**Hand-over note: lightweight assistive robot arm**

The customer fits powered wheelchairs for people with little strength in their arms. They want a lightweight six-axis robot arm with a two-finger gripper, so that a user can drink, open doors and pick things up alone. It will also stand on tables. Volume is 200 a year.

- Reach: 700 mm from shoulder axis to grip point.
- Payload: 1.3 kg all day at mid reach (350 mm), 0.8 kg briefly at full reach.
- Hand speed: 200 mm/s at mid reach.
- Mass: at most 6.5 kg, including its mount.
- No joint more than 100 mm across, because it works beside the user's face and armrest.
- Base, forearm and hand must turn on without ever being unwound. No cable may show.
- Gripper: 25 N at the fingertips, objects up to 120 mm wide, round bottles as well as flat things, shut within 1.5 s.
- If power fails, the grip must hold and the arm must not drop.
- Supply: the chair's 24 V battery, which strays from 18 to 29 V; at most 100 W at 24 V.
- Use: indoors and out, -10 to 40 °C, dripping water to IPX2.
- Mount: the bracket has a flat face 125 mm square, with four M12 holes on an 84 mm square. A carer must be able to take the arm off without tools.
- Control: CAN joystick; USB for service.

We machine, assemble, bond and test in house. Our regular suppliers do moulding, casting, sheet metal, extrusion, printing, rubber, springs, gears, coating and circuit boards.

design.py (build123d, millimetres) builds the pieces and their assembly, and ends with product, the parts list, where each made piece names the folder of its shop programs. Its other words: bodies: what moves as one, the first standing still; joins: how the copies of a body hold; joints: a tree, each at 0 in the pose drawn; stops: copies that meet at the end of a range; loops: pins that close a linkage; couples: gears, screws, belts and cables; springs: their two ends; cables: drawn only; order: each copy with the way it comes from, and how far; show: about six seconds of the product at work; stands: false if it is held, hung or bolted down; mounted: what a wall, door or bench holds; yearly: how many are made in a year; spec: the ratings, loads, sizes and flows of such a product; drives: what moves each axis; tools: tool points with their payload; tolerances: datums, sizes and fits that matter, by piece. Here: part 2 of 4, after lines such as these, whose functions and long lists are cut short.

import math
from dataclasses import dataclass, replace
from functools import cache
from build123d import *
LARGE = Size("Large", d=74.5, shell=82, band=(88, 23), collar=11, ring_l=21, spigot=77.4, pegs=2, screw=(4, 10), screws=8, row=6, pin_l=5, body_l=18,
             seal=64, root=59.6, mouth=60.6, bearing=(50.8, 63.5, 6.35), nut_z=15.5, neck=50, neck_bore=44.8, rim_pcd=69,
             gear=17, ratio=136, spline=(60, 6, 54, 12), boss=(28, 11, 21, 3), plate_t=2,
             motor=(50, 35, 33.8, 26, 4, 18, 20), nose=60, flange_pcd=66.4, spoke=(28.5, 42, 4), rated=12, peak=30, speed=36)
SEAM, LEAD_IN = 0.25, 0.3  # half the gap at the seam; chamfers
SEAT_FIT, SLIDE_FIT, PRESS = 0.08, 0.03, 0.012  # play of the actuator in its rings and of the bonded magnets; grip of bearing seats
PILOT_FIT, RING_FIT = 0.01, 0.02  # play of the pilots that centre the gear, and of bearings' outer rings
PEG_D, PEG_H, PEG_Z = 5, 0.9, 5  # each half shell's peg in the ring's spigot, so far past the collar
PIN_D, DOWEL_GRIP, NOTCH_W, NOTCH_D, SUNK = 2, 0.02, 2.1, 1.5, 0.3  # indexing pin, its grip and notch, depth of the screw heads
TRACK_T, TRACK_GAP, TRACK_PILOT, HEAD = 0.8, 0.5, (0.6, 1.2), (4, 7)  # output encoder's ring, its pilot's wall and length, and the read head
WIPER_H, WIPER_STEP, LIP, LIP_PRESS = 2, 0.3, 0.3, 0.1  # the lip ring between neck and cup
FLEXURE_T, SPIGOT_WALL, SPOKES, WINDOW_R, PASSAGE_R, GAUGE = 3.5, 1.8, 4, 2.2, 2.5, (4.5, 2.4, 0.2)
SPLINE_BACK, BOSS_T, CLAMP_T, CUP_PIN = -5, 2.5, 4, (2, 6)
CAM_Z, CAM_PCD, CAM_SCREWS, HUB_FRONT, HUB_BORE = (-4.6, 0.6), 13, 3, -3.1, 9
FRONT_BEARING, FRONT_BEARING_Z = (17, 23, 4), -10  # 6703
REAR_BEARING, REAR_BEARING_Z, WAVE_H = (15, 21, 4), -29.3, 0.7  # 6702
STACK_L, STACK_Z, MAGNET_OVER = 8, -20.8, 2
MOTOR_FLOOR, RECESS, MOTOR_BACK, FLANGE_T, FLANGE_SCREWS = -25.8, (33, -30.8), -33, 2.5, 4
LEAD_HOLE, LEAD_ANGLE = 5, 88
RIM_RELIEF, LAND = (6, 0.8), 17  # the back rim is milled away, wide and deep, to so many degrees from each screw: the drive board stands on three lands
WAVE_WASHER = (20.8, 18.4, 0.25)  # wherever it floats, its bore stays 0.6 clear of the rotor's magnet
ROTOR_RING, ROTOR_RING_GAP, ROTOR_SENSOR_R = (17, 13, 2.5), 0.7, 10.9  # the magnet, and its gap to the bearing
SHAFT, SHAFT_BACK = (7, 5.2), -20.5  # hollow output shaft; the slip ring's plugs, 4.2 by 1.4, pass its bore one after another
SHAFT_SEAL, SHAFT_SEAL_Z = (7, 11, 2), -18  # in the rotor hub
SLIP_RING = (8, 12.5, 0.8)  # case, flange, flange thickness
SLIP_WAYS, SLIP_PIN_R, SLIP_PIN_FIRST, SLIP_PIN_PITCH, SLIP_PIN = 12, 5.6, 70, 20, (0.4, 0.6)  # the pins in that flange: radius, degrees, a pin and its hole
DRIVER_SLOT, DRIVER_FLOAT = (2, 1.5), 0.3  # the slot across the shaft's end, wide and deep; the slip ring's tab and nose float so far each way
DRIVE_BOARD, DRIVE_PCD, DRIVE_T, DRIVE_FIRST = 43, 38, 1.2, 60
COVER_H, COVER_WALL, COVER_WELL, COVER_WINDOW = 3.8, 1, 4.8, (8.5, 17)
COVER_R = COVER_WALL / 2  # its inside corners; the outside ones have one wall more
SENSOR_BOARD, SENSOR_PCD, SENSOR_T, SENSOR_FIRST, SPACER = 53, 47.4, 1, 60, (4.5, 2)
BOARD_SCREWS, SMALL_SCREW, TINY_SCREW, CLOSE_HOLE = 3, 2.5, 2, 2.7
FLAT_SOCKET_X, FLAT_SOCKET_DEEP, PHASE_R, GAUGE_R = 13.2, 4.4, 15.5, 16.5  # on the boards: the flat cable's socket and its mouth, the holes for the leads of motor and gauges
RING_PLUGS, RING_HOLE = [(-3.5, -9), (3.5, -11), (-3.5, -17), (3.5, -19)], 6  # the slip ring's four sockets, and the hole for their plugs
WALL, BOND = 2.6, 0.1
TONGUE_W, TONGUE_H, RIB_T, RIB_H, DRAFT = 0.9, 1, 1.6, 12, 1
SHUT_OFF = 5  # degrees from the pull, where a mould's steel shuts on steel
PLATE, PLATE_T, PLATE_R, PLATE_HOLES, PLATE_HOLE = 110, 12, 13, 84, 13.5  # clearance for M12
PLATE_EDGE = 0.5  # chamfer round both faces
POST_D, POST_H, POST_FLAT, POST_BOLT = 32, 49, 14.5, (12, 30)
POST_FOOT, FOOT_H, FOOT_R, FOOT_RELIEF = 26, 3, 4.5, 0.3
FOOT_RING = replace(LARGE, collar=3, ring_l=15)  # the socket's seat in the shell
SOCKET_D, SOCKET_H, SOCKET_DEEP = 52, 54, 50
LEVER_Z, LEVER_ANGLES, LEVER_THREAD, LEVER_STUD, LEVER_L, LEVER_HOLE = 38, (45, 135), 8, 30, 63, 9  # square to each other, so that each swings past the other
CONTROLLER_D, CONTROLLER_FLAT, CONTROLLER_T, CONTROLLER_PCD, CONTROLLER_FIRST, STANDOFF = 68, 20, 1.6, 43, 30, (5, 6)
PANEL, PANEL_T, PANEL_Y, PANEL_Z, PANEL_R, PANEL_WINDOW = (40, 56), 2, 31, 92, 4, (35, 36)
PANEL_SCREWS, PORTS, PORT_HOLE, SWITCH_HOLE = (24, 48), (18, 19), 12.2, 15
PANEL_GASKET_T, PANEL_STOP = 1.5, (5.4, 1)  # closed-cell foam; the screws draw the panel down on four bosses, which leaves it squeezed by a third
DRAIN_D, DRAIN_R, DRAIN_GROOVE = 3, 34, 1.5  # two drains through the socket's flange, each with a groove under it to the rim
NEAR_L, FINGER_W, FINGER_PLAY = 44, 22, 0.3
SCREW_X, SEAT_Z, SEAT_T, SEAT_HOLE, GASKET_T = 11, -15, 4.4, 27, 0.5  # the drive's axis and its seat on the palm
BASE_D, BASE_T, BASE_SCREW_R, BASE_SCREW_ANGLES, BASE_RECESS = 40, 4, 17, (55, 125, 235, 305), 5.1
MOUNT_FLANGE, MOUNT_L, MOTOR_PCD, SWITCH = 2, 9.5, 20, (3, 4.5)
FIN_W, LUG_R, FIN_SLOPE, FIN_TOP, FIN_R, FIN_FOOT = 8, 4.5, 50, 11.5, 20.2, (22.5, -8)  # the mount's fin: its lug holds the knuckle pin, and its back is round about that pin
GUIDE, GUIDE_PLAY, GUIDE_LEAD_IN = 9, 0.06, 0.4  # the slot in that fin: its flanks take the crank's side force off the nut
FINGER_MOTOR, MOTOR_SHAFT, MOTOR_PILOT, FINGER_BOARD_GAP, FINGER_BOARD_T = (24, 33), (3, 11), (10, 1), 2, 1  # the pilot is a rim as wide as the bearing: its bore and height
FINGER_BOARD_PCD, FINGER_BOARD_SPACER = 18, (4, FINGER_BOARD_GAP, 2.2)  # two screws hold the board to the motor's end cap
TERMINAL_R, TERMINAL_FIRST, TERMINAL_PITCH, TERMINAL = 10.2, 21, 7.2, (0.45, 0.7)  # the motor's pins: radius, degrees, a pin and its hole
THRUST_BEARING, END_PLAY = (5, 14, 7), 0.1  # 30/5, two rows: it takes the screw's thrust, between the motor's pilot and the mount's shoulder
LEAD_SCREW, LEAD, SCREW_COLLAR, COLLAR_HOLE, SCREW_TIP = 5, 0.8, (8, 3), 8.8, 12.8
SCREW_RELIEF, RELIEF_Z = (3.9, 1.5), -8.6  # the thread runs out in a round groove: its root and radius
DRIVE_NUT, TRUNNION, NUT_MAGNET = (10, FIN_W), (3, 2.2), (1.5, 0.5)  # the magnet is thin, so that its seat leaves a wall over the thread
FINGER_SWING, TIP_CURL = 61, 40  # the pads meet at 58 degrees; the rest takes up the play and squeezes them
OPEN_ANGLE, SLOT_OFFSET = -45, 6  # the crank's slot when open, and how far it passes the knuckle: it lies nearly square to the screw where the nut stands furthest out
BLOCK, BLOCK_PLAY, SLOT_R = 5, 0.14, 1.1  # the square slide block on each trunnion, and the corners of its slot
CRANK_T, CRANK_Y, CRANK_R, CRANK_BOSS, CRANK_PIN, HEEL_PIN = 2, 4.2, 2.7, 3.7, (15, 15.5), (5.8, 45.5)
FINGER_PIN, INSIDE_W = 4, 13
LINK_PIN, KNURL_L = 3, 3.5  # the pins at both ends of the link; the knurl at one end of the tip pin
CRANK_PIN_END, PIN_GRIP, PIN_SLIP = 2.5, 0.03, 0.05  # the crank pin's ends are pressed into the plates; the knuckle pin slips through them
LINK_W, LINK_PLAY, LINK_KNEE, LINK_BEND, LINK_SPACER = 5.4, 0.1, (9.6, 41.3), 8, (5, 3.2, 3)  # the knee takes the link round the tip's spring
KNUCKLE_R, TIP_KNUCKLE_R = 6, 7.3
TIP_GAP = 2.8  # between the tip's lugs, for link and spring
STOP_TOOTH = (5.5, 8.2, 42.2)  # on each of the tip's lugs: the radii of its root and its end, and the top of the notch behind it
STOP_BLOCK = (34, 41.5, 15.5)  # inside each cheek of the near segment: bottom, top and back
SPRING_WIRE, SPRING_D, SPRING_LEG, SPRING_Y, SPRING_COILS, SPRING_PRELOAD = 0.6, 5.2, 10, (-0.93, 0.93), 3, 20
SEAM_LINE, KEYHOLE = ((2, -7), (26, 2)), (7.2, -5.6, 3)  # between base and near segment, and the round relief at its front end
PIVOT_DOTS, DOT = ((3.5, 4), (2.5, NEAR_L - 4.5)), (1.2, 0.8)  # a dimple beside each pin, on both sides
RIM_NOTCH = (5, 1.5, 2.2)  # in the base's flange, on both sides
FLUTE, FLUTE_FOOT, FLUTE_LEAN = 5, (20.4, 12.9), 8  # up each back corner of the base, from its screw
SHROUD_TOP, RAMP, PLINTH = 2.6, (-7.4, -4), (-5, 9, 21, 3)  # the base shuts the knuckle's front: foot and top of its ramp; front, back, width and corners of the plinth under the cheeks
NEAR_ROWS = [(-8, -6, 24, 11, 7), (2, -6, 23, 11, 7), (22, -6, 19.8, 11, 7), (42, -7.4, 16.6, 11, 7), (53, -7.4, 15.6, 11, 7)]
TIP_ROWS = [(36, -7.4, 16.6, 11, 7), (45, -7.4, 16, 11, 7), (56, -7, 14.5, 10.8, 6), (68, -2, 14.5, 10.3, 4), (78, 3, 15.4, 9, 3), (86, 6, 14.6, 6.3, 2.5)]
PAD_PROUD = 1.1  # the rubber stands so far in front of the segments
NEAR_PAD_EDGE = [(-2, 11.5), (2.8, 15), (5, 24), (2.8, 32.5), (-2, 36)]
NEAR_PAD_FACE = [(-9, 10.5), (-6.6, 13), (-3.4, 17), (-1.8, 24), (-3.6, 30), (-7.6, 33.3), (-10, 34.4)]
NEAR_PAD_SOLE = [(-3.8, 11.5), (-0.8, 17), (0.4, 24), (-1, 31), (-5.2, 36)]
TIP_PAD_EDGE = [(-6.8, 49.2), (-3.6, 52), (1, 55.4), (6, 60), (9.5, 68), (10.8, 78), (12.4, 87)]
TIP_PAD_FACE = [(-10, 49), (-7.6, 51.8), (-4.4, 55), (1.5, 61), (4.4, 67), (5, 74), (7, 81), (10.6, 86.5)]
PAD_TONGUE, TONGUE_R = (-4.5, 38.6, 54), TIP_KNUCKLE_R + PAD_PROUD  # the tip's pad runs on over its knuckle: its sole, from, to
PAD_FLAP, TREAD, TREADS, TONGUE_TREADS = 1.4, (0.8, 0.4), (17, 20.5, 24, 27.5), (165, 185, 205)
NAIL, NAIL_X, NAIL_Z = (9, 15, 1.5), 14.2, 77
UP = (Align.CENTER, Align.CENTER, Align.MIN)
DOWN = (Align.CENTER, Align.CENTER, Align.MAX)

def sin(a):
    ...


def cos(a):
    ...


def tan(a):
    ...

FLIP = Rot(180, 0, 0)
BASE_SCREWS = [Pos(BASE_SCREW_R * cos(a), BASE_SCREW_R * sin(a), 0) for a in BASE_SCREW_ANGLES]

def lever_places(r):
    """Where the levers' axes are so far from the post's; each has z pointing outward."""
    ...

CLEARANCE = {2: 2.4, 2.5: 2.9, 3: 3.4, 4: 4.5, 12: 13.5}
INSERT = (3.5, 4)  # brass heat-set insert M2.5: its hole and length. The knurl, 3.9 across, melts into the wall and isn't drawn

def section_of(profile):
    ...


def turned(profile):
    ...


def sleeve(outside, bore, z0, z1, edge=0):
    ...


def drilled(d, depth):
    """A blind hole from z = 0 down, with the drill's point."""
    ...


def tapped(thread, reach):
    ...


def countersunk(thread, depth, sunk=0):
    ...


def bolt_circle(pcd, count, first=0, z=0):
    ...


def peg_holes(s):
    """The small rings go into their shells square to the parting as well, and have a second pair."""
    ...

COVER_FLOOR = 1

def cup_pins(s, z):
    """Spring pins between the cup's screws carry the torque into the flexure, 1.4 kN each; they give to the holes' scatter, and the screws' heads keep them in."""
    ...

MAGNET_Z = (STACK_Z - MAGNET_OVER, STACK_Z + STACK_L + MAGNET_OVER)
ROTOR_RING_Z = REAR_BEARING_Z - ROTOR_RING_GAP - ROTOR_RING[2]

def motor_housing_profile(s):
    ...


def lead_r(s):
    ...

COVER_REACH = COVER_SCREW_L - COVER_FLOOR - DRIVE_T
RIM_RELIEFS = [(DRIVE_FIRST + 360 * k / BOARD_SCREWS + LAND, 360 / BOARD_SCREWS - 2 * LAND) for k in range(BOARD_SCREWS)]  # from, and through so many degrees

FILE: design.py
@cache
def make_motor_housing(s):
    with BuildPart() as housing:
        revolve(section_of(motor_housing_profile(s)), Axis.Z)
        with Locations(*bolt_circle(s.flange_pcd, FLANGE_SCREWS, 45, -s.body_l)):
            Cylinder(CLOSE_HOLE / 2, FLANGE_T, align=DOWN, mode=Mode.SUBTRACT)
        with Locations(*(place * FLIP for place in bolt_circle(DRIVE_PCD, BOARD_SCREWS, DRIVE_FIRST, MOTOR_BACK))):
            add(tapped(TINY_SCREW, COVER_REACH), mode=Mode.SUBTRACT)
        with Locations(*bolt_circle(2 * lead_r(s), 1, LEAD_ANGLE, MOTOR_FLOOR)):
            Cylinder(LEAD_HOLE / 2, MOTOR_FLOOR - MOTOR_BACK, align=DOWN, mode=Mode.SUBTRACT)
        with BuildSketch(Plane.XY.offset(MOTOR_BACK)):
            for start, span in RIM_RELIEFS:
                SlotArc(Edge.make_circle(DRIVE_PCD / 2, start_angle=start, end_angle=start + span), RIM_RELIEF[0])
        extrude(amount=RIM_RELIEF[1], mode=Mode.SUBTRACT)
    return housing.part


def cover_dome(profile, radius):
    """Turned from a profile whose two shoulders are rounded."""
    with BuildPart() as dome:
        with BuildSketch(Plane.XZ) as section:
            Polygon(*profile, align=None)
            fillet([corner for corner in section.vertices() if corner.X > 0 and corner.Y > 0], radius)
        revolve(axis=Axis.Z)
    return dome.part


def cover_wells(width, floor):
    """A drafted slot round each screw, which runs out at the rim."""
    with BuildPart() as wells:
        with BuildSketch(*(Plane(place) for place in bolt_circle(DRIVE_PCD, BOARD_SCREWS, DRIVE_FIRST, floor))):
            with Locations((width / 2, 0)):
                SlotCenterToCenter(width, width)
        extrude(amount=2 * COVER_H, taper=-DRAFT)
    return wells.part


@cache
def board_cover_bodies():
    """Outside and inside of the cover over the drive board. It stands on z = 0."""
    r, ceiling = DRIVE_BOARD / 2, COVER_H - COVER_WALL
    with BuildPart() as outside:
        add(cover_dome([(0, 0), (r, 0), (r - 0.05, 1.4), (r - 2.4, COVER_H), (0, COVER_H)], COVER_R + COVER_WALL))
        wells = cover_wells(COVER_WELL, COVER_FLOOR)
        add(wells.fillet(COVER_R, wells.edges().group_by(Axis.Z)[0]), mode=Mode.SUBTRACT)
        with Locations(*bolt_circle(DRIVE_PCD, BOARD_SCREWS, DRIVE_FIRST)):
            Hole(CLEARANCE[TINY_SCREW] / 2, 2)
        with BuildSketch():
            with Locations((COVER_WINDOW[0], 0)):
                RectangleRounded(r, COVER_WINDOW[1], 1.5, align=(Align.MIN, Align.CENTER))
        extrude(amount=COVER_H + 1, taper=-SHUT_OFF, mode=Mode.SUBTRACT)
    with BuildPart() as inside:
        add(cover_dome([(0, -1), (r - COVER_WALL + 0.05, -1), (r - COVER_WALL - 0.05, 1), (r - 2.8, ceiling), (0, ceiling)], 2 * COVER_R))
        add(cover_wells(COVER_WELL + 2 * COVER_WALL, -1), mode=Mode.SUBTRACT)
        fillet([edge for edge in inside.edges(Select.NEW) if edge.center().Z > -0.5], COVER_R)
    return outside.part, inside.part


def make_board_cover():
    with BuildPart() as cover:
        add(board_cover_bodies()[0])
        add(board_cover_bodies()[1], mode=Mode.SUBTRACT)
    return cover.part


def round_board(d, thickness, holes):
    with BuildPart() as board:
        with BuildSketch():
            Circle(d / 2)
            for place, hole in holes:
                with Locations(place):
                    Circle(hole / 2, mode=Mode.SUBTRACT)
        extrude(amount=thickness)
    return board.part


DRIVE_HOLES = [(Location(), SLIP_RING[0] + 0.2), (bolt_circle(2 * PHASE_R, 1, -LEAD_ANGLE)[0], LEAD_HOLE), *((place, 2.2) for place in bolt_circle(DRIVE_PCD, BOARD_SCREWS, DRIVE_FIRST))]
GAUGE_HOLES = bolt_circle(2 * GAUGE_R, 2, 45)
SLIP_PINS = [Rot(0, 0, SLIP_PIN_FIRST + SLIP_PIN_PITCH * k) * Pos(SLIP_PIN_R, 0, 0) for k in range(SLIP_WAYS)]  # on the drive board
SENSOR_HOLES = [(Location(), RING_HOLE), *((place, LEAD_HOLE) for place in GAUGE_HOLES), *((place, CLOSE_HOLE) for place in bolt_circle(SENSOR_PCD, BOARD_SCREWS, SENSOR_FIRST))]


def make_drive_board():
    return round_board(DRIVE_BOARD, DRIVE_T, DRIVE_HOLES + [(place, SLIP_PIN[1]) for place in SLIP_PINS])


def make_sensor_board():
    return round_board(SENSOR_BOARD, SENSOR_T, SENSOR_HOLES)


# ---- Bought parts of the actuator
@cache
def make_circular_spline(s):
    with BuildPart() as ring:
        add(sleeve(s.spline[0], 1.002 * s.pitch_d, SPLINE_BACK, s.spline_z))  # the fine teeth are drawn as smooth faces
        chamfer(ring.edges().filter_by(GeomType.CIRCLE).group_by(SortBy.RADIUS)[-1], 0.4)
        with Locations(*bolt_circle(s.spline[2], s.screws)):
            Hole(CLEARANCE[SMALL_SCREW] / 2, 10)
    return ring.part


@cache
def make_flexspline(s):
    t, boss, top, mouth = 0.012 * s.pitch_d, s.boss[0] / 2, s.out_z, SPLINE_BACK + 0.3
    r = s.cup_r + t / 2
    with BuildPart() as cup:
        revolve(section_of([(s.boss[1] / 2, top), (boss, top), (boss, top - 0.5), (r - t / 2, top - 0.5, 3 * t), (r - t / 2, s.spline_z + t), (r, s.spline_z), (r, mouth),
                            (r - 1.5 * t, mouth), (r - 1.5 * t, top - 0.5 - t, 2.5 * t), (boss, top - 0.5 - t), (boss, top - BOSS_T), (s.boss[1] / 2, top - BOSS_T)]), Axis.Z)
        with Locations(*bolt_circle(s.boss[2], s.screws, 0, top)):
            Hole(CLEARANCE[s.boss[3]] / 2, BOSS_T + 1)
        with Locations(*cup_pins(s, top)):
            Hole(CUP_PIN[0] / 2, BOSS_T + 1)
    return cup.part


@cache
def make_wave_generator(s):
    """The cam in its thin ball bearing; its ellipse of a few tenths isn't drawn"""
    r, balls, ball, (back, top) = 0.475 * s.pitch_d, 0.41 * s.pitch_d, 0.07 * s.pitch_d, CAM_Z
    race, hub = s.spline_z - 0.4, FRONT_BEARING[0] / 2 + 0.01
    with BuildPart() as cam:
        revolve(section_of([(HUB_BORE / 2, HUB_FRONT), (hub, HUB_FRONT), (hub, back), (r, back), (r, race), (balls + ball / 2, race), (balls + ball / 2, race - ball),
                            (balls - ball / 2, race - ball), (balls - ball / 2, top), (HUB_BORE / 2, top)]), Axis.Z)
        with Locations((0, 0, race - 0.7 * ball)), PolarLocations(balls, 17):
            Sphere(0.45 * ball)
        with Locations(*bolt_circle(CAM_PCD, CAM_SCREWS)):
            Hole(CLEARANCE[TINY_SCREW] / 2, 5)
    return cam.part


@cache
def make_stator(s):
    with BuildPart() as stack:
        add(sleeve(*s.motor[:2], STACK_Z, STACK_Z + STACK_L))
        with Locations((0, 0, STACK_Z)), PolarLocations(s.motor[1] / 2, s.motor[5]):
            Box(2.4, 1.2, STACK_L, align=UP, mode=Mode.SUBTRACT)
    return stack.part


@cache
def make_windings(s):
    outside, inside, tall = s.motor[0] - 3.2, s.motor[1] + 2.6, s.motor[4]
    with BuildPart() as windings:
        for face, way in ((STACK_Z, -1), (STACK_Z + STACK_L, 1)):
            revolve(section_of([(inside / 2, face), (outside / 2, face), (outside / 2, face + way * tall, 1.1), (inside / 2, face + way * tall, 1.1)]), Axis.Z)
            with Locations((0, 0, face + way * tall)), PolarLocations((outside + inside) / 4, s.motor[5]):
                Box(7, 0.8, 1.5 * tall, mode=Mode.SUBTRACT)
    return windings.part


@cache
def make_rotor(s):
    with BuildPart() as rotor:
        add(sleeve(*s.motor[2:4], *MAGNET_Z))
        with Locations((0, 0, MAGNET_Z[0])), PolarLocations(s.motor[2] / 2, s.motor[6]):
            Box(4, 0.5, MAGNET_Z[1] - MAGNET_Z[0], align=UP, mode=Mode.SUBTRACT)
    return rotor.part


@cache
def make_output_bearing_ring(s, inner):
    """The row of balls is drawn as a ridge on the inner ring"""
    (bore, outside, width), z = s.bearing, s.bearing_z
    pitch, ball, middle = (bore + outside) / 4, width / 4, z + width / 2
    land, lip = pitch - 0.6 * ball, pitch + 0.6 * ball
    if inner:
        return turned([(bore / 2, z, LEAD_IN), (land, z), (land, middle - ball), (pitch + 0.4 * ball, middle - ball), (pitch + ball, middle - 0.4 * ball), (pitch + ball, middle + 0.4 * ball),
                       (pitch + 0.4 * ball, middle + ball), (land, middle + ball), (land, z + width), (bore / 2, z + width, LEAD_IN)])
    return turned([(lip, z), (outside / 2, z, LEAD_IN), (outside / 2, z + width, LEAD_IN), (lip, z + width), (lip, middle + 0.8 * ball + 0.04), (pitch + ball + 0.04, middle + 0.4 * ball),
                   (pitch + ball + 0.04, middle - 0.4 * ball), (lip, middle - 0.8 * ball - 0.04)])


@cache
def make_encoder_track(s):
    """Its steel carrier has a pilot in the neck's bore, and lies on the neck's end, clear of the nut."""
    (wall, length), pilot, rim = TRACK_PILOT, (s.neck_bore - RING_FIT) / 2, s.head_r + HEAD[0] / 2 + 0.4
    return turned([(pilot - wall, s.neck_z - length), (pilot, s.neck_z - length, 0.2), (pilot, s.neck_z), (rim, s.neck_z), (rim, s.neck_z + TRACK_T), (pilot - wall, s.neck_z + TRACK_T)])


@cache
def make_encoder_head(s):
    with BuildPart() as head:
        with Locations((s.head_r, 0, s.out_z)):
            Box(*HEAD, FLEXURE_T + SPACER[1], align=UP)
        fillet(head.edges().filter_by(Axis.Z), 1)
    return head.part


@cache
def make_rotor_magnet():
    return sleeve(*ROTOR_RING[:2], ROTOR_RING_Z, ROTOR_RING_Z + ROTOR_RING[2])


@cache
def make_shaft_seal():
    """Its lip faces the gear."""
    (bore, outside, width), z = SHAFT_SEAL, SHAFT_SEAL_Z
    lip, heel = bore / 2 - LIP_PRESS, outside / 2 - 0.8
    return turned([(lip + 0.6, z), (outside / 2, z), (outside / 2, z + width, 0.2), (heel, z + width), (heel, z + 0.6), (lip + 0.7, z + 0.6), (lip + 0.4, z + width - LIP), (lip, z + width - LIP)])


@cache
def make_wave_washer():
    """Three waves, at its working height."""
    wave = (WAVE_H - WAVE_WASHER[2]) / 2
    rims = [Edge.make_spline([(d / 2 * cos(a), d / 2 * sin(a), wave + wave * cos(3 * a)) for a in range(0, 360, 10)], periodic=True) for d in WAVE_WASHER[:2]]
    with BuildPart() as washer:
        extrude(Face.make_surface_from_curves(*rims), WAVE_WASHER[2], dir=(0, 0, 1))
    return washer.part


@cache
def make_spacer(d, length, bore=CLOSE_HOLE):
    return sleeve(d, bore, 0, length)


@cache
def make_insert():
    return sleeve(INSERT[0], SMALL_SCREW, -INSERT[1], 0)


def make_strain_gauge():
    with BuildPart() as gauge:
        Box(*GAUGE, align=UP)
    return gauge.part


SLIP_RING_Z, SLIP_ROTOR_R = (MOTOR_BACK - DRIVE_T, SHAFT_BACK - 0.5), SHAFT[1] / 2 - DRIVER_FLOAT


def make_slip_ring_case():
    (case, flange, t), (back, front), bore = SLIP_RING, SLIP_RING_Z, SLIP_ROTOR_R + SLIDE_FIT
    with BuildPart() as capsule:
        revolve(section_of([(0, back - t), (flange / 2, back - t), (flange / 2, back), (case / 2, back), (case / 2, front, LEAD_IN), (bore, front), (bore, back + 1), (0, back + 1)]), Axis.Z)
        with Locations(*(Pos(0, 0, back) * FLIP * place for place in SLIP_PINS)):
            Cylinder(SLIP_PIN[0] / 2, DRIVE_T + 0.3, align=DOWN)
    return capsule.part


def make_slip_ring_rotor():
    """It runs in its own case; nose and tab float in the shaft, which only turns it."""
    back = SLIP_RING_Z[0]
    with BuildPart() as rotor:
        revolve(section_of([(0, back + 1), (SLIP_ROTOR_R, back + 1), (SLIP_ROTOR_R, SHAFT_BACK + 3, 0.5), (0, SHAFT_BACK + 3)]), Axis.Z)
        with Locations((0, 0, SHAFT_BACK - 0.2)):
            Box(SHAFT[0] - 2 * DRIVER_FLOAT, DRIVER_SLOT[0] - 2 * DRIVER_FLOAT, DRIVER_SLOT[1] - 0.2, align=UP)
    return rotor.part


# ---------------------------------------------------------------- Base and table mount
def make_table_plate():
    with BuildPart() as plate:
        with BuildSketch():
            RectangleRounded(PLATE, PLATE, PLATE_R)
        extrude(amount=PLATE_T)
        chamfer(plate.edges().filter_by(Plane.XY), PLATE_EDGE)
        with GridLocations(PLATE_HOLES, PLATE_HOLES, 2, 2):
            Hole(PLATE_HOLE / 2)
        with BuildSketch(Plane.XY.offset(PLATE_T)):
            RectangleRounded(POST_FOOT + 0.1, POST_FOOT + 0.1, FOOT_R)
        extrude(amount=-FOOT_H, mode=Mode.SUBTRACT)
        with Locations(FLIP):
            add(countersunk(POST_BOLT[0], PLATE_T, SUNK), mode=Mode.SUBTRACT)
    return plate.part


POST_PROFILE = [(0, -FOOT_H), (POST_D / 2 - 0.03, -FOOT_H), (POST_D / 2 - 0.03, POST_H, 1), (0, POST_H)]
POST_FLAT_Z = (LEVER_Z - 8, POST_H)
POST_REACH = POST_BOLT[1] + SUNK - (PLATE_T - FOOT_H)


def make_post():
    """It stands turned by the first lever's angle."""
    with BuildPart() as post:
        revolve(section_of(POST_PROFILE), Axis.Z)
        with BuildSketch(Plane.XY.offset(FOOT_RELIEF)):
            Circle(POST_D)
            Rectangle(POST_FOOT, POST_FOOT, rotation=-LEVER_ANGLES[0], mode=Mode.SUBTRACT)
        extrude(amount=-FOOT_H - FOOT_RELIEF, mode=Mode.SUBTRACT)
        with Locations(*(Rot(0, 0, angle - LEVER_ANGLES[0]) * Pos(POST_FLAT, 0, POST_FLAT_Z[0]) for angle in LEVER_ANGLES)):
            Box(POST_D, POST_D, POST_H, align=(Align.MIN, Align.CENTER, Align.MIN), mode=Mode.SUBTRACT)
        with Locations(Pos(0, 0, -FOOT_H) * FLIP):
            add(tapped(POST_BOLT[0], POST_REACH), mode=Mode.SUBTRACT)
    return post.part


SOCKET_PROFILE = [(POST_D / 2, 0, 1), (LARGE.shell / 2, 0, 0.5), (LARGE.shell / 2, FOOT_RING.collar), (LARGE.spigot / 2, FOOT_RING.collar), (LARGE.spigot / 2, FOOT_RING.ring_l, 0.5),
                  (SOCKET_D / 2, FOOT_RING.ring_l), (SOCKET_D / 2, SOCKET_H, 0.5), (POST_D / 2 - 4, SOCKET_H, 0.5), (POST_D / 2 - 4, SOCKET_DEEP), (POST_D / 2, SOCKET_DEEP)]
CONTROLLER_SCREWS = bolt_circle(CONTROLLER_PCD, BOARD_SCREWS, CONTROLLER_FIRST)
CONTROLLER_SCREW_L, DRAINS = 12, bolt_circle(2 * DRAIN_R, 2)
CONTROLLER_REACH = CONTROLLER_SCREW_L - STANDOFF[1] - CONTROLLER_T


def make_base_socket():
    with BuildPart() as socket:
        revolve(section_of(SOCKET_PROFILE), Axis.Z)
        with Locations(*lever_places(POST_D / 4)):
            Cylinder(LEVER_THREAD / 2, SOCKET_D / 2, align=UP, mode=Mode.SUBTRACT)
        with Locations(*peg_holes(FOOT_RING)):
            add(drilled(PEG_D + 2 * BOND, 2 * PEG_H), mode=Mode.SUBTRACT)
        with Locations(*(Pos(0, 0, SOCKET_H) * place for place in CONTROLLER_SCREWS)):
            add(tapped(SMALL_SCREW, CONTROLLER_REACH), mode=Mode.SUBTRACT)
        with Locations(*DRAINS):
            Cylinder(DRAIN_D / 2, FOOT_RING.ring_l, align=UP, mode=Mode.SUBTRACT)
        with BuildSketch():
            with Locations(*(place * Pos(DRAIN_R / 2, 0) for place in DRAINS)):
                SlotCenterToCenter(DRAIN_R, DRAIN_D)
        extrude(amount=DRAIN_GROOVE, mode=Mode.SUBTRACT)
    return socket.part


def make_controller_board():
    with BuildPart() as board:
        add(round_board(CONTROLLER_D, CONTROLLER_T, [(place, CLOSE_HOLE) for place in CONTROLLER_SCREWS]))
        split(bisect_by=Plane.XZ.offset(-CONTROLLER_FLAT))
    return board.part


POWER_PORT, JOYSTICK_PORT, USB_PORT, SWITCH_PORT = ((x * PORTS[0] / 2, y * PORTS[1] / 2) for x, y in ((-1, -1), (1, -1), (1, 1), (-1, 1)))


@cache
def panel_outline():
    with BuildSketch() as outline:
        RectangleRounded(*PANEL, PANEL_R)
        with GridLocations(*PANEL_SCREWS, 2, 2):
            Circle(CLEARANCE[3] / 2, mode=Mode.SUBTRACT)
        with Locations(POWER_PORT, JOYSTICK_PORT, USB_PORT):
            Circle(PORT_HOLE / 2, mode=Mode.SUBTRACT)
        with Locations(SWITCH_PORT):
            Circle(SWITCH_HOLE / 2, mode=Mode.SUBTRACT)
    return outline.sketch


def make_connector_panel():
    with BuildPart() as panel:
        extrude(panel_outline(), PANEL_T)
    return panel.part


@cache
def panel_gasket_outline():
    with BuildSketch() as outline:
        RectangleRounded(*PANEL, PANEL_R)
        RectangleRounded(*PANEL_WINDOW, 3, mode=Mode.SUBTRACT)
        with GridLocations(*PANEL_SCREWS, 2, 2):
            Circle(PANEL_STOP[0] / 2 + 0.1, mode=Mode.SUBTRACT)
    return outline.sketch


def make_panel_gasket():
    with BuildPart() as gasket:
        extrude(panel_gasket_outline(), PANEL_GASKET_T)
    return gasket.part


def make_panel_socket(pins):
    """A sealed round socket of the 12 mm series, flange and seal behind the panel; without pins it holds a mini USB receptacle."""
    with BuildPart() as socket:
        revolve(section_of([(0, -6.5), (6, -6.5), (6, -2), (7.5, -2), (7.5, 0), (6, 0), (6, 9.5), (4.8, 9.5), (4.8, 2), (0, 2)]), Axis.Z)
        with Locations((0, 0, -10)):
            if pins:
                with PolarLocations(2.7, pins):
                    Cylinder(0.5, 17, align=UP)
            else:
                Box(7.7, 3.9, 18, align=UP)
        if not pins:
            with Locations((0, 0, 8)):
                Box(6.9, 3.1, 5, align=DOWN, mode=Mode.SUBTRACT)
    return socket.part


def make_socket_nut():
    with BuildPart() as nut:
        with BuildSketch(Plane.XY.offset(PANEL_T)):
            RegularPolygon(7, 6, major_radius=False, rotation=30)
            Circle(6, mode=Mode.SUBTRACT)
        extrude(amount=2)
    return nut.part


def make_usb_cap():
    return turned([(0, 9.5), (6, 9.5), (6, PANEL_T + 2.5), (7, PANEL_T + 2.5, LEAD_IN), (7, 11, 0.6), (0, 11)])


def make_power_switch():
    with BuildPart() as switch:
        revolve(section_of([(0, -12), (SWITCH_HOLE / 2 - 0.1, -12), (SWITCH_HOLE / 2 - 0.1, -5), (SWITCH_HOLE / 2 + 0.4, -PANEL_T - 0.05), (SWITCH_HOLE / 2 - 0.05, -PANEL_T - 0.05),
                            (SWITCH_HOLE / 2 - 0.05, 0), (9, 0), (9, 1.8, 0.6), (0, 1.8)]), Axis.Z)
        with Locations(Pos(0, 0, 1.8) * Rot(10, 0, 0)):
            Cylinder(6.1, 3)
        with Locations((0, -3.5, -12), (0, 3.5, -12)):
            Box(4.8, 0.8, 7, align=DOWN)
    return switch.part


def make_clamping_lever():
    """The hub's face is z = 0, the stud points down."""
    with BuildPart() as lever:
        revolve(section_of([(0, -LEVER_STUD), (LEVER_THREAD / 2, -LEVER_STUD, 0.8), (LEVER_THREAD / 2, 0), (6.75, 0), (6.75, 6), (8.75, 6), (8.75, 28, 2), (0, 28)]), Axis.Z)
        with BuildSketch(Plane.YZ.offset(4)):
            with Locations((0, 19)):
                RectangleRounded(11, 12, 3)
        with BuildSketch(Plane.YZ.offset(LEVER_L)):
            with Locations((0, 19 + LEVER_L * tan(20))):
                RectangleRounded(11, 7, 3)
        loft()
    return lever.part


def make_tapping_screw():
    with BuildPart() as screw:
        revolve(section_of([(0, -9.5), (0.3, -9.5), (1.45, -7.2), (1.45, 0), (2.75, 0), (2.75, 1.4), (1.8, 2.4), (0, 2.4)]), Axis.Z)
        with Locations((0, 0, 2.4)):
            Box(2.8, 0.6, 1.3, align=DOWN, mode=Mode.SUBTRACT)
            Box(0.6, 2.8, 1.3, align=DOWN, mode=Mode.SUBTRACT)
    return screw.part


# ---------------------------------------------------------------- Finger drive: z along the screw, heights as in the finger
MOUNT_TOP = SEAT_Z + GASKET_T + MOUNT_FLANGE
MOTOR_FACE = MOUNT_TOP - MOUNT_L
FINGER_BOARD_Z = MOTOR_FACE - FINGER_MOTOR[1] - FINGER_BOARD_GAP
SHUT_ANGLE = OPEN_ANGLE + FINGER_SWING
NUT_OPEN, NUT_SHUT = (SCREW_X * tan(angle) + SLOT_OFFSET / cos(angle) for angle in (OPEN_ANGLE, SHUT_ANGLE))
SCREW_BACK = MOTOR_FACE + MOTOR_PILOT[1]
COLLAR_Z, BEARING_SEAT = SCREW_BACK + THRUST_BEARING[2], THRUST_BEARING[1] + RING_FIT
SET_SCREW_Z, SHAFT_FLAT, SWITCH_LEAD = COLLAR_Z + SCREW_COLLAR[1] / 2, 1, (13, 2, 0.7)
MOTOR_SCREWS, FINGER_BOARD_SCREWS = bolt_circle(MOTOR_PCD, 4, 45), bolt_circle(FINGER_BOARD_PCD, 2, 90)
MOTOR_TERMINALS = [Rot(0, 0, -TERMINAL_FIRST - TERMINAL_PITCH * k) * Pos(TERMINAL_R, 0, 0) for k in range(8)]  # on the board: the Hall sensors with their supply, and three phases
MOUNT_PROFILE = [(COLLAR_HOLE / 2, MOUNT_TOP), (COLLAR_HOLE / 2, COLLAR_Z + END_PLAY), (BEARING_SEAT / 2, COLLAR_Z + END_PLAY), (BEARING_SEAT / 2, MOTOR_FACE, LEAD_IN), (SEAT_HOLE / 2 - 0.2, MOTOR_FACE, 0.5),
                 (SEAT_HOLE / 2 - 0.2, MOUNT_TOP - MOUNT_FLANGE), (BASE_D / 2, MOUNT_TOP - MOUNT_FLANGE), (BASE_D / 2, MOUNT_TOP, 0.2)]
SWITCH_LEAD_AT, SWITCH_AT = Pos(SWITCH_LEAD[0], 0, MOUNT_TOP), Pos(GUIDE / 2 + 0.2, 0, NUT_OPEN) * Rot(0, 90, 0)
FIN_SIDE = Plane(origin=(-SCREW_X, 0, 0), x_dir=(1, 0, 0), z_dir=(0, -1, 0))  # its x and y are the finger's x and z


@cache
def gasket_outline():
    with BuildSketch() as outline:
        Circle(BASE_D / 2)
        Circle(SEAT_HOLE / 2, mode=Mode.SUBTRACT)
        with Locations(*BASE_SCREWS):
            Circle(1.5, mode=Mode.SUBTRACT)
    return outline.sketch


def make_gasket():
    with BuildPart() as gasket:
        extrude(gasket_outline(), GASKET_T)
    return gasket.part


@cache
def fin_edge():
    """From the lug's front to the fin's foot; the vee in its top leaves the guide's lead-ins."""
    slope_from, vee = (-LUG_R * sin(FIN_SLOPE), LUG_R * cos(FIN_SLOPE)), GUIDE / 2 + GUIDE_LEAD_IN
    slope_to, back = (slope_from[0] + (FIN_TOP - slope_from[1]) / tan(FIN_SLOPE), FIN_TOP), (math.sqrt(FIN_R ** 2 - FIN_TOP ** 2), FIN_TOP)
    with BuildLine() as edge:
        RadiusArc((-LUG_R, 0), slope_from, LUG_R)
        Polyline(slope_from, slope_to, (SCREW_X - vee, FIN_TOP), (SCREW_X, FIN_TOP - vee), (SCREW_X + vee, FIN_TOP), back)
        RadiusArc(back, (FIN_R, 0), FIN_R)
        Line((FIN_R, 0), FIN_FOOT)
    return edge.wire()


def make_motor_mount():
    """Bearing seat, nut's guide and knuckle lug are one piece, so that the grip's forces close in metal."""
    with BuildPart() as mount:
        revolve(section_of(MOUNT_PROFILE), Axis.Z)
        with BuildSketch(FIN_SIDE):
            with BuildLine():
                add(fin_edge())
                Polyline(FIN_FOOT, (FIN_FOOT[0], MOUNT_TOP), (-LUG_R, MOUNT_TOP), (-LUG_R, 0))
            make_face()
            with Locations((SCREW_X, 0)):
                Rectangle(GUIDE, BASE_D, mode=Mode.SUBTRACT)
            Circle((FINGER_PIN - DOWEL_GRIP) / 2, mode=Mode.SUBTRACT)  # the knuckle pin is pressed in
        extrude(amount=FIN_W / 2, both=True)
        with Locations(*(Pos(0, 0, MOUNT_TOP) * place for place in BASE_SCREWS)):
            Hole(CLEARANCE[SMALL_SCREW] / 2, MOUNT_L)
        with Locations(*(Pos(0, 0, MOUNT_TOP) * place for place in MOTOR_SCREWS)):
            add(countersunk(TINY_SCREW, MOUNT_L, MOTOR_SCREW_SUNK), mode=Mode.SUBTRACT)
        with Locations(SWITCH_LEAD_AT):
            Cylinder(SWITCH_LEAD[1] / 2, MOUNT_L, align=DOWN, mode=Mode.SUBTRACT)
        with Locations(SWITCH_AT):
            Cylinder(SWITCH_HOLE_D / 2, 3 * SWITCH[1], mode=Mode.SUBTRACT)
    return mount.part


MOTOR_BACK_Z, MOTOR_TAPPED, MOTOR_SCREW_SUNK, SWITCH_HOLE_D = MOTOR_FACE - FINGER_MOTOR[1], 4, 0.1, SWITCH[0] + 0.1
MOTOR_HOLES = [*(Pos(0, 0, MOTOR_FACE) * place for place in MOTOR_SCREWS), *(Pos(0, 0, MOTOR_BACK_Z) * FLIP * place for place in FINGER_BOARD_SCREWS)]


def make_finger_motor():
    d, back, pilot, shaft = FINGER_MOTOR[0], MOTOR_BACK_Z, THRUST_BEARING[1] / 2, MOTOR_SHAFT[0] / 2 + 0.02
    with BuildPart() as motor:
        revolve(section_of([(0, back), (d / 2 - 1, back, 0.2), (d / 2 - 1, back + 20), (d / 2, back + 20), (d / 2, MOTOR_FACE), (pilot, MOTOR_FACE), (pilot, SCREW_BACK, 0.1),
                            (MOTOR_PILOT[0] / 2, SCREW_BACK), (MOTOR_PILOT[0] / 2, MOTOR_FACE), (shaft, MOTOR_FACE), (shaft, MOTOR_FACE - 6), (0, MOTOR_FACE - 6)]), Axis.Z)
        with Locations(*MOTOR_HOLES):
            Cylinder(TINY_SCREW / 2, MOTOR_TAPPED, align=DOWN, mode=Mode.SUBTRACT)
        with Locations(*(Pos(0, 0, back) * FLIP * place for place in MOTOR_TERMINALS)):
            Cylinder(TERMINAL[0] / 2, FINGER_BOARD_GAP + FINGER_BOARD_T + 0.8, align=UP)
    return motor.part


def make_finger_motor_shaft():
    with BuildPart() as shaft:
        with Locations((0, 0, MOTOR_FACE - 6)):
            Cylinder(MOTOR_SHAFT[0] / 2 - 0.01, MOTOR_SHAFT[1] + 6, align=UP)
        with Locations((SHAFT_FLAT, 0, MOTOR_FACE + 3)):
            Box(2, 4, 10, align=(Align.MIN, Align.CENTER, Align.MIN), mode=Mode.SUBTRACT)
    return shaft.part


FINGER_BOARD_HOLES = [(place, FINGER_BOARD_SPACER[2]) for place in FINGER_BOARD_SCREWS]


def make_finger_board():
    return round_board(FINGER_MOTOR[0] + 2, FINGER_BOARD_T, FINGER_BOARD_HOLES + [(place, TERMINAL[1]) for place in MOTOR_TERMINALS])


def make_limit_switch():
    with BuildPart() as switch:
        with Locations(SWITCH_AT):
            Cylinder(SWITCH[0] / 2, SWITCH[1], align=UP)
    return switch.part


def make_lead_sleeve():
    return sleeve(SWITCH_LEAD[1], SWITCH_LEAD[2], -MOUNT_FLANGE, 0)


SCREW_BORE = MOTOR_SHAFT[1] + 0.3 - (SCREW_BACK - MOTOR_FACE)
COLLAR_TOP, JOURNAL = COLLAR_Z + SCREW_COLLAR[1], THRUST_BEARING[0] - 0.02
THREAD_START = RELIEF_Z + SCREW_RELIEF[1] * 2 / 3
LEAD_SCREW_PROFILE = [(0, SCREW_BACK), (JOURNAL / 2, SCREW_BACK, LEAD_IN), (JOURNAL / 2, COLLAR_Z), (SCREW_COLLAR[0] / 2, COLLAR_Z), (SCREW_COLLAR[0] / 2, COLLAR_TOP),
                      (LEAD_SCREW / 2, COLLAR_TOP), (LEAD_SCREW / 2, SCREW_TIP, 0.5), (0, SCREW_TIP)]


def make_lead_screw():
    with BuildPart() as screw:
        revolve(section_of(LEAD_SCREW_PROFILE), Axis.Z)
        with Locations((0, 0, RELIEF_Z)):
            Torus(SCREW_RELIEF[0] / 2 + SCREW_RELIEF[1], SCREW_RELIEF[1], mode=Mode.SUBTRACT)
        with Locations(Pos(0, 0, SCREW_BACK) * FLIP):
            add(drilled(MOTOR_SHAFT[0], SCREW_BORE), mode=Mode.SUBTRACT)
        with Locations(Pos(0, 0, SET_SCREW_Z) * Rot(0, 90, 0)):
            Cylinder(TINY_SCREW / 2, SCREW_COLLAR[0], align=UP, mode=Mode.SUBTRACT)
    return screw.part


def make_set_screw():
    with BuildPart() as screw:
        revolve(section_of([(0, -3), (1, -3, 0.4), (1, 0), (0, 0)]), Axis.Z)
        with BuildSketch():
            RegularPolygon(0.45, 6, major_radius=False)
        extrude(amount=-1.2, mode=Mode.SUBTRACT)
    return screw.part


DRIVE_NUT_PROFILE = [(0, -DRIVE_NUT[1] / 2 - TRUNNION[1]), (TRUNNION[0] / 2 - 0.02, -DRIVE_NUT[1] / 2 - TRUNNION[1], LEAD_IN), (TRUNNION[0] / 2 - 0.02, -DRIVE_NUT[1] / 2), (DRIVE_NUT[0] / 2, -DRIVE_NUT[1] / 2, LEAD_IN),
                     (DRIVE_NUT[0] / 2, DRIVE_NUT[1] / 2, LEAD_IN), (TRUNNION[0] / 2 - 0.02, DRIVE_NUT[1] / 2), (TRUNNION[0] / 2 - 0.02, DRIVE_NUT[1] / 2 + TRUNNION[1], LEAD_IN), (0, DRIVE_NUT[1] / 2 + TRUNNION[1])]


NUT_FLATS = GUIDE - GUIDE_PLAY
MAGNET_SEAT, MAGNET_DEEP = Pos(NUT_FLATS / 2, 0, 0) * Rot(0, 90, 0), NUT_MAGNET[1] + 0.2

def make_drive_nut():
    """A barrel with two trunnions along z, tapped across. Two flats run in the mount's guide; the magnet in one trips the limit switch."""
    with BuildPart() as nut:
        revolve(section_of(DRIVE_NUT_PROFILE), Axis.Z)
        Box(NUT_FLATS, 2 * DRIVE_NUT[0], 2 * DRIVE_NUT[1], mode=Mode.INTERSECT)
        Cylinder(LEAD_SCREW / 2, 2 * DRIVE_NUT[0], rotation=(90, 0, 0), mode=Mode.SUBTRACT)
        with Locations(MAGNET_SEAT):
            add(drilled(NUT_MAGNET[0] + 0.05, MAGNET_DEEP), mode=Mode.SUBTRACT)
    return nut.part


def make_nut_magnet():
    with BuildPart() as magnet:
        Cylinder(NUT_MAGNET[0] / 2, NUT_MAGNET[1], align=UP)
    return magnet.part


def along_slot(angle):
    """How far out along the crank's slot the trunnion stands."""
    return SCREW_X / cos(angle) + SLOT_OFFSET * tan(angle)


SLOT_SPAN = (math.sqrt(SCREW_X ** 2 - SLOT_OFFSET ** 2), along_slot(SHUT_ANGLE))
SLOT_SIZE = (SLOT_SPAN[1] - SLOT_SPAN[0] + BLOCK + 2 * SLOT_R, BLOCK + BLOCK_PLAY)
ON_SLOT = Rot(0, 0, OPEN_ANGLE) * Pos(sum(SLOT_SPAN) / 2, SLOT_OFFSET)
CRANK_HOLES = [((0, 0), FINGER_PIN + PIN_SLIP), (CRANK_PIN, CRANK_PIN_END)]


@cache
def crank_slot():
    with BuildSketch() as slot:
        with Locations(ON_SLOT):
            RectangleRounded(*SLOT_SIZE, SLOT_R)
    return slot.sketch


@cache
def crank_outline():
    """Without its slot and its two reamed holes. x and y are the finger's x and z."""
    corners = [tuple((ON_SLOT * Pos(SLOT_SIZE[0] / 2 - SLOT_R, side * (SLOT_SIZE[1] / 2 - SLOT_R))).position)[:2] for side in (-1, 1)]
    with BuildSketch() as outline:
        Polygon((0, 0), *corners, CRANK_PIN, align=None)
        offset(amount=CRANK_R)
        Circle(CRANK_BOSS)
    return outline.sketch


def make_crank_plate():
    with BuildPart() as plate:
        extrude(crank_outline(), CRANK_T)
        extrude(crank_slot(), CRANK_T, mode=Mode.SUBTRACT)
        for centre, d in CRANK_HOLES:
            with Locations(centre):
                Hole(d / 2)
    return plate.part


def make_slide_block():
    """It turns on the nut's trunnion and bears flat on the crank's slot."""
    with BuildPart() as block:
        Box(BLOCK, BLOCK, CRANK_T, align=UP)
        Hole(TRUNNION[0] / 2)
    return block.part


CRANK_PIN_PROFILE = [(0, -CRANK_Y - CRANK_T), ((CRANK_PIN_END + PIN_GRIP) / 2, -CRANK_Y - CRANK_T, 0.2), ((CRANK_PIN_END + PIN_GRIP) / 2, -CRANK_Y), (LINK_PIN / 2, -CRANK_Y),
                     (LINK_PIN / 2, CRANK_Y), ((CRANK_PIN_END + PIN_GRIP) / 2, CRANK_Y), ((CRANK_PIN_END + PIN_GRIP) / 2, CRANK_Y + CRANK_T, 0.2), (0, CRANK_Y + CRANK_T)]


def make_crank_pin():
    """Its shoulders keep the crank's plates apart, so that link and nut stay free."""
    return turned(CRANK_PIN_PROFILE)


# ---------------------------------------------------------------- Finger
SIDE = Plane(origin=(0, 0, 0), x_dir=(1, 0, 0), z_dir=(0, -1, 0))  # a sketch on it is the finger seen from its side
TIP_PIN = (0, NEAR_L)
RUNS, HOLDS = 0.1, -0.05  # a pin's reamed hole, over the pin


def across(sketch, width):
    with BuildPart() as prism:
        extrude(SIDE * sketch, width / 2, both=True)
    return prism.part


def across_hole(at, d):
    return Pos(at[0], 0, at[1]) * Rot(90, 0, 0) * Solid.make_cylinder(d / 2, 2 * FINGER_W, Plane.XY.offset(-FINGER_W))


def finger_body(rows, proud=0):
    with BuildPart() as body:
        for z, front, back, half, corner in rows:
            with BuildSketch(Plane.XY.offset(z)) as section:
                with Locations(((front - proud + back) / 2, 0)):
                    Rectangle(back - front + proud, 2 * half)
                fillet(section.vertices().group_by(Axis.X)[-1], corner)
                fillet(section.vertices().group_by(Axis.X)[0], 1.5)
        loft()
    return body.part


def in_front_of(curve):
    """All that lies on the gripping side of a curve through these points."""
    with BuildSketch() as area:
        with BuildLine():
            Spline(*curve)
            Polyline(curve[-1], (-20, curve[-1][1]), (-20, curve[0][1]), curve[0])
        make_face()
    return area.sketch


def seam_z(x):
    (x0, z0), (x1, z1) = SEAM_LINE
    return z0 + (x - x0) * (z1 - z0) / (x1 - x0)


def make_finger_base():
    """A cover over the mount; it carries none of the grip."""
    top, hood = MOUNT_TOP + BASE_T, [(MOUNT_TOP + 1, 1, 26.5, 13, 9), (-6, 1, 24.4, 11.4, 7.4), (4, 1, 22.8, 11, 7)]
    front, back, foot = -LUG_R - FINGER_PLAY, FIN_R + 2 * FINGER_PLAY, FIN_FOOT[0] + FINGER_PLAY
    with BuildPart() as base:
        add(finger_body(hood))
        with BuildSketch(SIDE):
            Polygon((0, seam_z(0) - 0.8), (30, seam_z(30) - 0.8), (30, 10), (0, 10), align=None)
            Circle(KNUCKLE_R + 2.5)
        extrude(amount=BASE_D, both=True, mode=Mode.SUBTRACT)
        with BuildSketch(Plane.XY.offset(-KNUCKLE_R - 2 * FINGER_PLAY)):
            with Locations((PLINTH[0], 0)):
                RectangleRounded(PLINTH[1] - PLINTH[0], *PLINTH[2:], align=(Align.MIN, Align.CENTER))
        extrude(amount=-BASE_T)
        add(across_hole(KEYHOLE[:2], KEYHOLE[2]), mode=Mode.SUBTRACT)
        with Locations(*(Pos(FLUTE_FOOT[0], side * FLUTE_FOOT[1], top) * Rot(side * FLUTE_LEAN, 0, 0) for side in (-1, 1))):
            Cylinder(FLUTE / 2, 2 * FINGER_W, mode=Mode.SUBTRACT)
        with Locations((SCREW_X, 0, 0)):
            add(turned([(0, MOUNT_TOP), (BASE_D / 2, MOUNT_TOP), (BASE_D / 2 - 0.3, top, 1), (0, top)]))
        with Locations((SCREW_X, 0, MOUNT_TOP)), GridLocations(0, BASE_D, 1, 2):
            Box(RIM_NOTCH[0], 2 * RIM_NOTCH[1], RIM_NOTCH[2], align=UP, mode=Mode.SUBTRACT)
        with BuildSketch(SIDE):  # the shroud, and its ramp
            Circle(KNUCKLE_R)
            Polygon((RAMP[0], top - 1), (0, top - 1), (0, 0), (-KNUCKLE_R, 0), (-KNUCKLE_R, RAMP[1]), align=None)
            with Locations((0, SHROUD_TOP)):
                Rectangle(2 * KNUCKLE_R, KNUCKLE_R, align=(Align.CENTER, Align.MIN), mode=Mode.SUBTRACT)
        extrude(amount=INSIDE_W / 2 - FINGER_PLAY, both=True)
        with BuildSketch(SIDE):  # room for the mount's fin and the crank
            Polygon((front, MOUNT_TOP), (foot, MOUNT_TOP), (foot, FIN_FOOT[1]), (back, 0), (back, 10), (front, 10), align=None)
        extrude(amount=INSIDE_W / 2, both=True, mode=Mode.SUBTRACT)
        with BuildSketch(SIDE):  # the way of the limit switch's lead
            lead = SCREW_X + SWITCH_LEAD[0] + SWITCH_LEAD[1] / 2
            Polygon((FIN_R, MOUNT_TOP), (lead, MOUNT_TOP), (lead, MOUNT_TOP + 1.5), (foot + 1, FIN_FOOT[1]), (back + 1.3, NUT_OPEN + 1), (FIN_R, NUT_OPEN + 1), align=None)
        extrude(amount=SWITCH_LEAD[1] / 2, both=True, mode=Mode.SUBTRACT)
        with Locations(*(Pos(SCREW_X, 0, MOUNT_TOP + BASE_SCREW_SEAT) * place for place in BASE_SCREWS)):
            Hole(CLEARANCE[SMALL_SCREW] / 2, BASE_T)
        with BuildSketch(Plane(origin=(SCREW_X, 0, MOUNT_TOP + BASE_SCREW_SEAT))):  # the heads' recesses run out at the rim, where a wall would be too thin to form
            with Locations(*(Rot(0, 0, angle) * Pos(BASE_SCREW_R + BASE_RECESS / 2, 0) for angle in BASE_SCREW_ANGLES)):
                SlotCenterToCenter(BASE_RECESS, BASE_RECESS)
        extrude(amount=3 * BASE_T, mode=Mode.SUBTRACT)
    return base.part


BASE_SCREW_SEAT, BASE_SCREW_L, MOTOR_SCREW_L, FINGER_BOARD_SCREW_L, HEEL_PIN_L = 1.8, 8, 12, 6, 12


@cache
def near_pad_room():
    """The pad's place on the near segment: a sole, and a flap on each side."""
    with BuildPart() as room:
        add(across(in_front_of(NEAR_PAD_EDGE), 2 * FINGER_W))
        Box(40, FINGER_W - 2 * PAD_FLAP, 100, mode=Mode.SUBTRACT)
        add(across(in_front_of(NEAR_PAD_SOLE), FINGER_W - 2 * PAD_FLAP))
    return room.part


NEAR_HOLES = [((0, 0), FINGER_PIN + RUNS), (TIP_PIN, FINGER_PIN + HOLDS)]


def make_near_segment():
    """Its cheeks bear on both pins with their whole thickness."""
    (bottom, top, back), half_gap = STOP_BLOCK, TIP_GAP / 2 + FINGER_PLAY
    on_stop_face = lambda z: ((NEAR_L - z) * sin(TIP_CURL) / cos(TIP_CURL), z)
    with BuildPart() as near:
        add(finger_body(NEAR_ROWS))
        with BuildSketch(SIDE):
            Polygon((0, -KNUCKLE_R), (5, seam_z(5)), (30, seam_z(30)), (30, NEAR_L + 1), (0, NEAR_L + 1), (0, NEAR_L), (-10, NEAR_L), (-10, 0), (0, 0), align=None)
            with Locations(TIP_PIN):
                Rectangle(10, 5, align=Align.MAX, mode=Mode.SUBTRACT)
                Circle(TIP_KNUCKLE_R)
            Circle(KNUCKLE_R - 0.05)
            with Locations(KEYHOLE[:2]):
                Circle(KEYHOLE[2] / 2, mode=Mode.SUBTRACT)
        extrude(amount=FINGER_W, both=True, mode=Mode.INTERSECT)
        with BuildSketch(SIDE):  # room for fin, crank, link and the tip's lugs, to beyond the tip's whole curl
            Polygon((-8, -9), (20.8, -9), (20.6, 2), (17.4, 20), (13.6, 42), (12.2, 54), (1.9, 54), (1.9, 24), (1.5, 20.5), (0.4, 16.6), (-4.6, 7.4), (-4.6, 4.8), (-8, 3), align=None)
            with Locations(TIP_PIN):
                Circle(TONGUE_R + FINGER_PLAY)
        extrude(amount=INSIDE_W / 2, both=True, mode=Mode.SUBTRACT)
        with BuildSketch(SIDE.offset(half_gap), SIDE.offset(-INSIDE_W / 2)):  # the tip's teeth stop on these blocks at the end of its curl; the link runs between them
            Polygon(on_stop_face(bottom), (back, bottom), (back, top), on_stop_face(top), align=None)
            with Locations(TIP_PIN):
                Circle(STOP_TOOTH[0] + FINGER_PLAY, mode=Mode.SUBTRACT)
        extrude(amount=INSIDE_W / 2 - half_gap)
        add(near_pad_room(), mode=Mode.SUBTRACT)
        with Locations((SPRING_D / 2 + SPRING_WIRE / 2, 0, NEAR_L - SPRING_LEG - 1)):
            Box(1.8, INSIDE_W, 3, align=(Align.MIN, Align.CENTER, Align.MIN))  # the spring's leg bears on this bar
        for pin, d in NEAR_HOLES:
            add(across_hole(pin, d), mode=Mode.SUBTRACT)
        with BuildSketch(*(SIDE.offset(side * FINGER_W / 2) for side in (-1, 1))):
            with Locations(*PIVOT_DOTS):
                Circle(DOT[0] / 2)
        extrude(amount=DOT[1], both=True, mode=Mode.SUBTRACT)
    return near.part


def make_near_pad():
    with BuildPart() as pad:
        add(finger_body(NEAR_ROWS, PAD_PROUD))
        add(near_pad_room(), mode=Mode.INTERSECT)
        add(across(in_front_of(NEAR_PAD_FACE), 2 * FINGER_W), mode=Mode.SUBTRACT)
        for z in TREADS:
            face = next(a[0] + (b[0] - a[0]) * (z - a[1]) / (b[1] - a[1]) for a, b in zip(NEAR_PAD_FACE, NEAR_PAD_FACE[1:]) if z <= b[1])
            add(across_hole((face - TREAD[0] + TREAD[1], z), 2 * TREAD[0]), mode=Mode.SUBTRACT)
    return pad.part


@cache
def nail_outline():
    with BuildSketch() as outline:
        Polygon((-NAIL[0] / 2, -NAIL[1] / 2), (NAIL[0] / 2, -NAIL[1] / 2), (NAIL[0] / 2 - 0.7, NAIL[1] / 2), (0.7 - NAIL[0] / 2, NAIL[1] / 2), align=None)
        fillet(outline.vertices(), 2.5)
    return outline.sketch


ON_TIP_BACK = Plane(origin=(NAIL_X, 0, NAIL_Z), x_dir=(0, 1, 0), z_dir=(1, 0, 0))


def make_nail():
    with BuildPart() as nail:
        extrude(nail_outline(), NAIL[2])
    return nail.part


@cache
def tip_blank(proud=0):
    """Tip and pad as one."""
    with BuildPart() as tip:
        add(finger_body(TIP_ROWS, proud))
        with BuildSketch(SIDE):  # its shoulder stops on the near segment when the finger is straight
            Polygon((-10, 30), (30, 30), (30, NEAR_L + 1), (0, NEAR_L + 1), (-10, NEAR_L + 4), align=None)
            with Locations(TIP_PIN):
                Circle(TIP_KNUCKLE_R + FINGER_PLAY)
        extrude(amount=FINGER_W, both=True, mode=Mode.SUBTRACT)
        with BuildSketch(SIDE):
            with Locations(TIP_PIN):
                Circle(TIP_KNUCKLE_R - 0.6)
                Polygon((-6.2, 2), (8.6, -1.5), (9.5, 2), (4, 9.5), (-5, 8), align=None)
            with Locations(HEEL_PIN):
                Circle(3.4)
        extrude(amount=INSIDE_W / 2 - FINGER_PLAY, both=True)
    return tip.part


@cache
def tip_pad_room():
    sole, start, end = PAD_TONGUE
    with BuildPart() as room:
        add(across(in_front_of(TIP_PAD_EDGE), 2 * FINGER_W))
        with Locations((sole, 0, start)):
            Box(10, INSIDE_W - 2 * FINGER_PLAY, end + 2 - start, align=(Align.MAX, Align.CENTER, Align.MIN))
    return room.part


TIP_HOLES = [(TIP_PIN, FINGER_PIN + RUNS), (HEEL_PIN, LINK_PIN + HOLDS)]


def make_tip_segment():
    root, end, notch_top = STOP_TOOTH
    with BuildPart() as tip:
        add(tip_blank())
        with BuildSketch(SIDE):  # the teeth that end the curl
            with Locations(TIP_PIN):
                Circle(end)
                Rectangle(-PAD_TONGUE[0], end, align=Align.MAX, mode=Mode.INTERSECT)
        extrude(amount=INSIDE_W / 2 - FINGER_PLAY, both=True)
        with BuildSketch(SIDE):  # behind them the lugs are notched for the near segment's blocks
            with Locations((0, notch_top)):
                Rectangle(end, end, align=(Align.MIN, Align.MAX))
            with Locations(TIP_PIN):
                Circle(root, mode=Mode.SUBTRACT)
        extrude(amount=INSIDE_W / 2, both=True, mode=Mode.SUBTRACT)
        with BuildSketch(SIDE):  # between the lugs: room for link and spring
            Polygon((-4.5, 30), (10.5, 30), (10.5, NEAR_L + 4), (6, NEAR_L + 6.5), (-1, NEAR_L + 6.5), (-4.5, NEAR_L + 3), align=None)
        extrude(amount=TIP_GAP / 2, both=True, mode=Mode.SUBTRACT)
        add(tip_pad_room(), mode=Mode.SUBTRACT)
        with BuildSketch(ON_TIP_BACK):
            add(nail_outline())
            offset(amount=0.15)
        extrude(amount=3, mode=Mode.SUBTRACT)
        with Locations((SPRING_D / 2 + SPRING_WIRE / 2 - 0.6, 0, NEAR_L)):
            Box(1.2, TIP_GAP, SPRING_LEG + 0.5, align=UP, mode=Mode.SUBTRACT)  # for the spring's leg
        for pin, d in TIP_HOLES:
            add(across_hole(pin, d), mode=Mode.SUBTRACT)
        with Locations(Pos(HEEL_PIN[0], FINGER_PLAY - INSIDE_W / 2, HEEL_PIN[1]) * Rot(90, 0, 0)):  # the shoulder is relieved for the countersink
            Cone(LINK_PIN / 2, LINK_PIN, LINK_PIN / 2, align=UP, mode=Mode.SUBTRACT)
    return tip.part


def make_tip_pad():
    with BuildPart() as pad:
        add(tip_blank(PAD_PROUD))
        with BuildSketch(SIDE):
            with Locations(TIP_PIN):
                Circle(TONGUE_R)
                Rectangle(TONGUE_R, TONGUE_R, align=(Align.MAX, Align.MIN))
        extrude(amount=INSIDE_W / 2 - FINGER_PLAY, both=True)
        add(tip_pad_room(), mode=Mode.INTERSECT)
        add(across(in_front_of(TIP_PAD_FACE), 2 * FINGER_W), mode=Mode.SUBTRACT)
        for angle in TONGUE_TREADS:
            r = TONGUE_R + TREAD[0] - TREAD[1]
            add(across_hole((r * cos(angle), NEAR_L + r * sin(angle)), 2 * TREAD[0]), mode=Mode.SUBTRACT)
    return pad.part


TIP_PIN_PROFILE = [(0, 0), (FINGER_PIN / 2, 0, 0.2), (FINGER_PIN / 2, FINGER_W, LEAD_IN), (0, FINGER_W)]


def make_tip_pin():
    """The end that goes in last has a straight knurl, which bites into its cheek and isn't drawn"""
    return turned(TIP_PIN_PROFILE)


LINK_HOLES = [(centre, LINK_PIN + LINK_PLAY) for centre in (CRANK_PIN, HEEL_PIN)]


@cache
def link_outline():
    """Without its two drilled holes. x and y are the finger's x and z."""
    with BuildSketch() as outline:
        with BuildLine():
            middle = FilletPolyline(CRANK_PIN, LINK_KNEE, HEEL_PIN, radius=LINK_BEND)
        SlotArc(middle.wire(), LINK_W)
    return outline.sketch


def make_coupling_link():
    with BuildPart() as link:
        extrude(link_outline(), CRANK_T)
        for centre, d in LINK_HOLES:
            with Locations(centre):
                Hole(d / 2)
    return link.part


def make_link_spacer():
    return sleeve(*LINK_SPACER[:2], 0, LINK_SPACER[2])


def make_tip_spring():
    """A torsion spring on the tip pin, between the tip's lugs; its coils are drawn as a ring"""
    with BuildPart() as spring:
        with Locations(Pos(0, 0, NEAR_L) * Rot(-90, 0, 0)):
            add(sleeve(SPRING_D + SPRING_WIRE, SPRING_D - SPRING_WIRE, SPRING_Y[0] - SPRING_WIRE / 2, SPRING_Y[1] + SPRING_WIRE / 2))
        for y, align in zip(SPRING_Y, (UP, DOWN)):
            with Locations((SPRING_D / 2, y, NEAR_L)):
                Cylinder(SPRING_WIRE / 2 - 0.01, SPRING_LEG, align=align)
    return spring.part
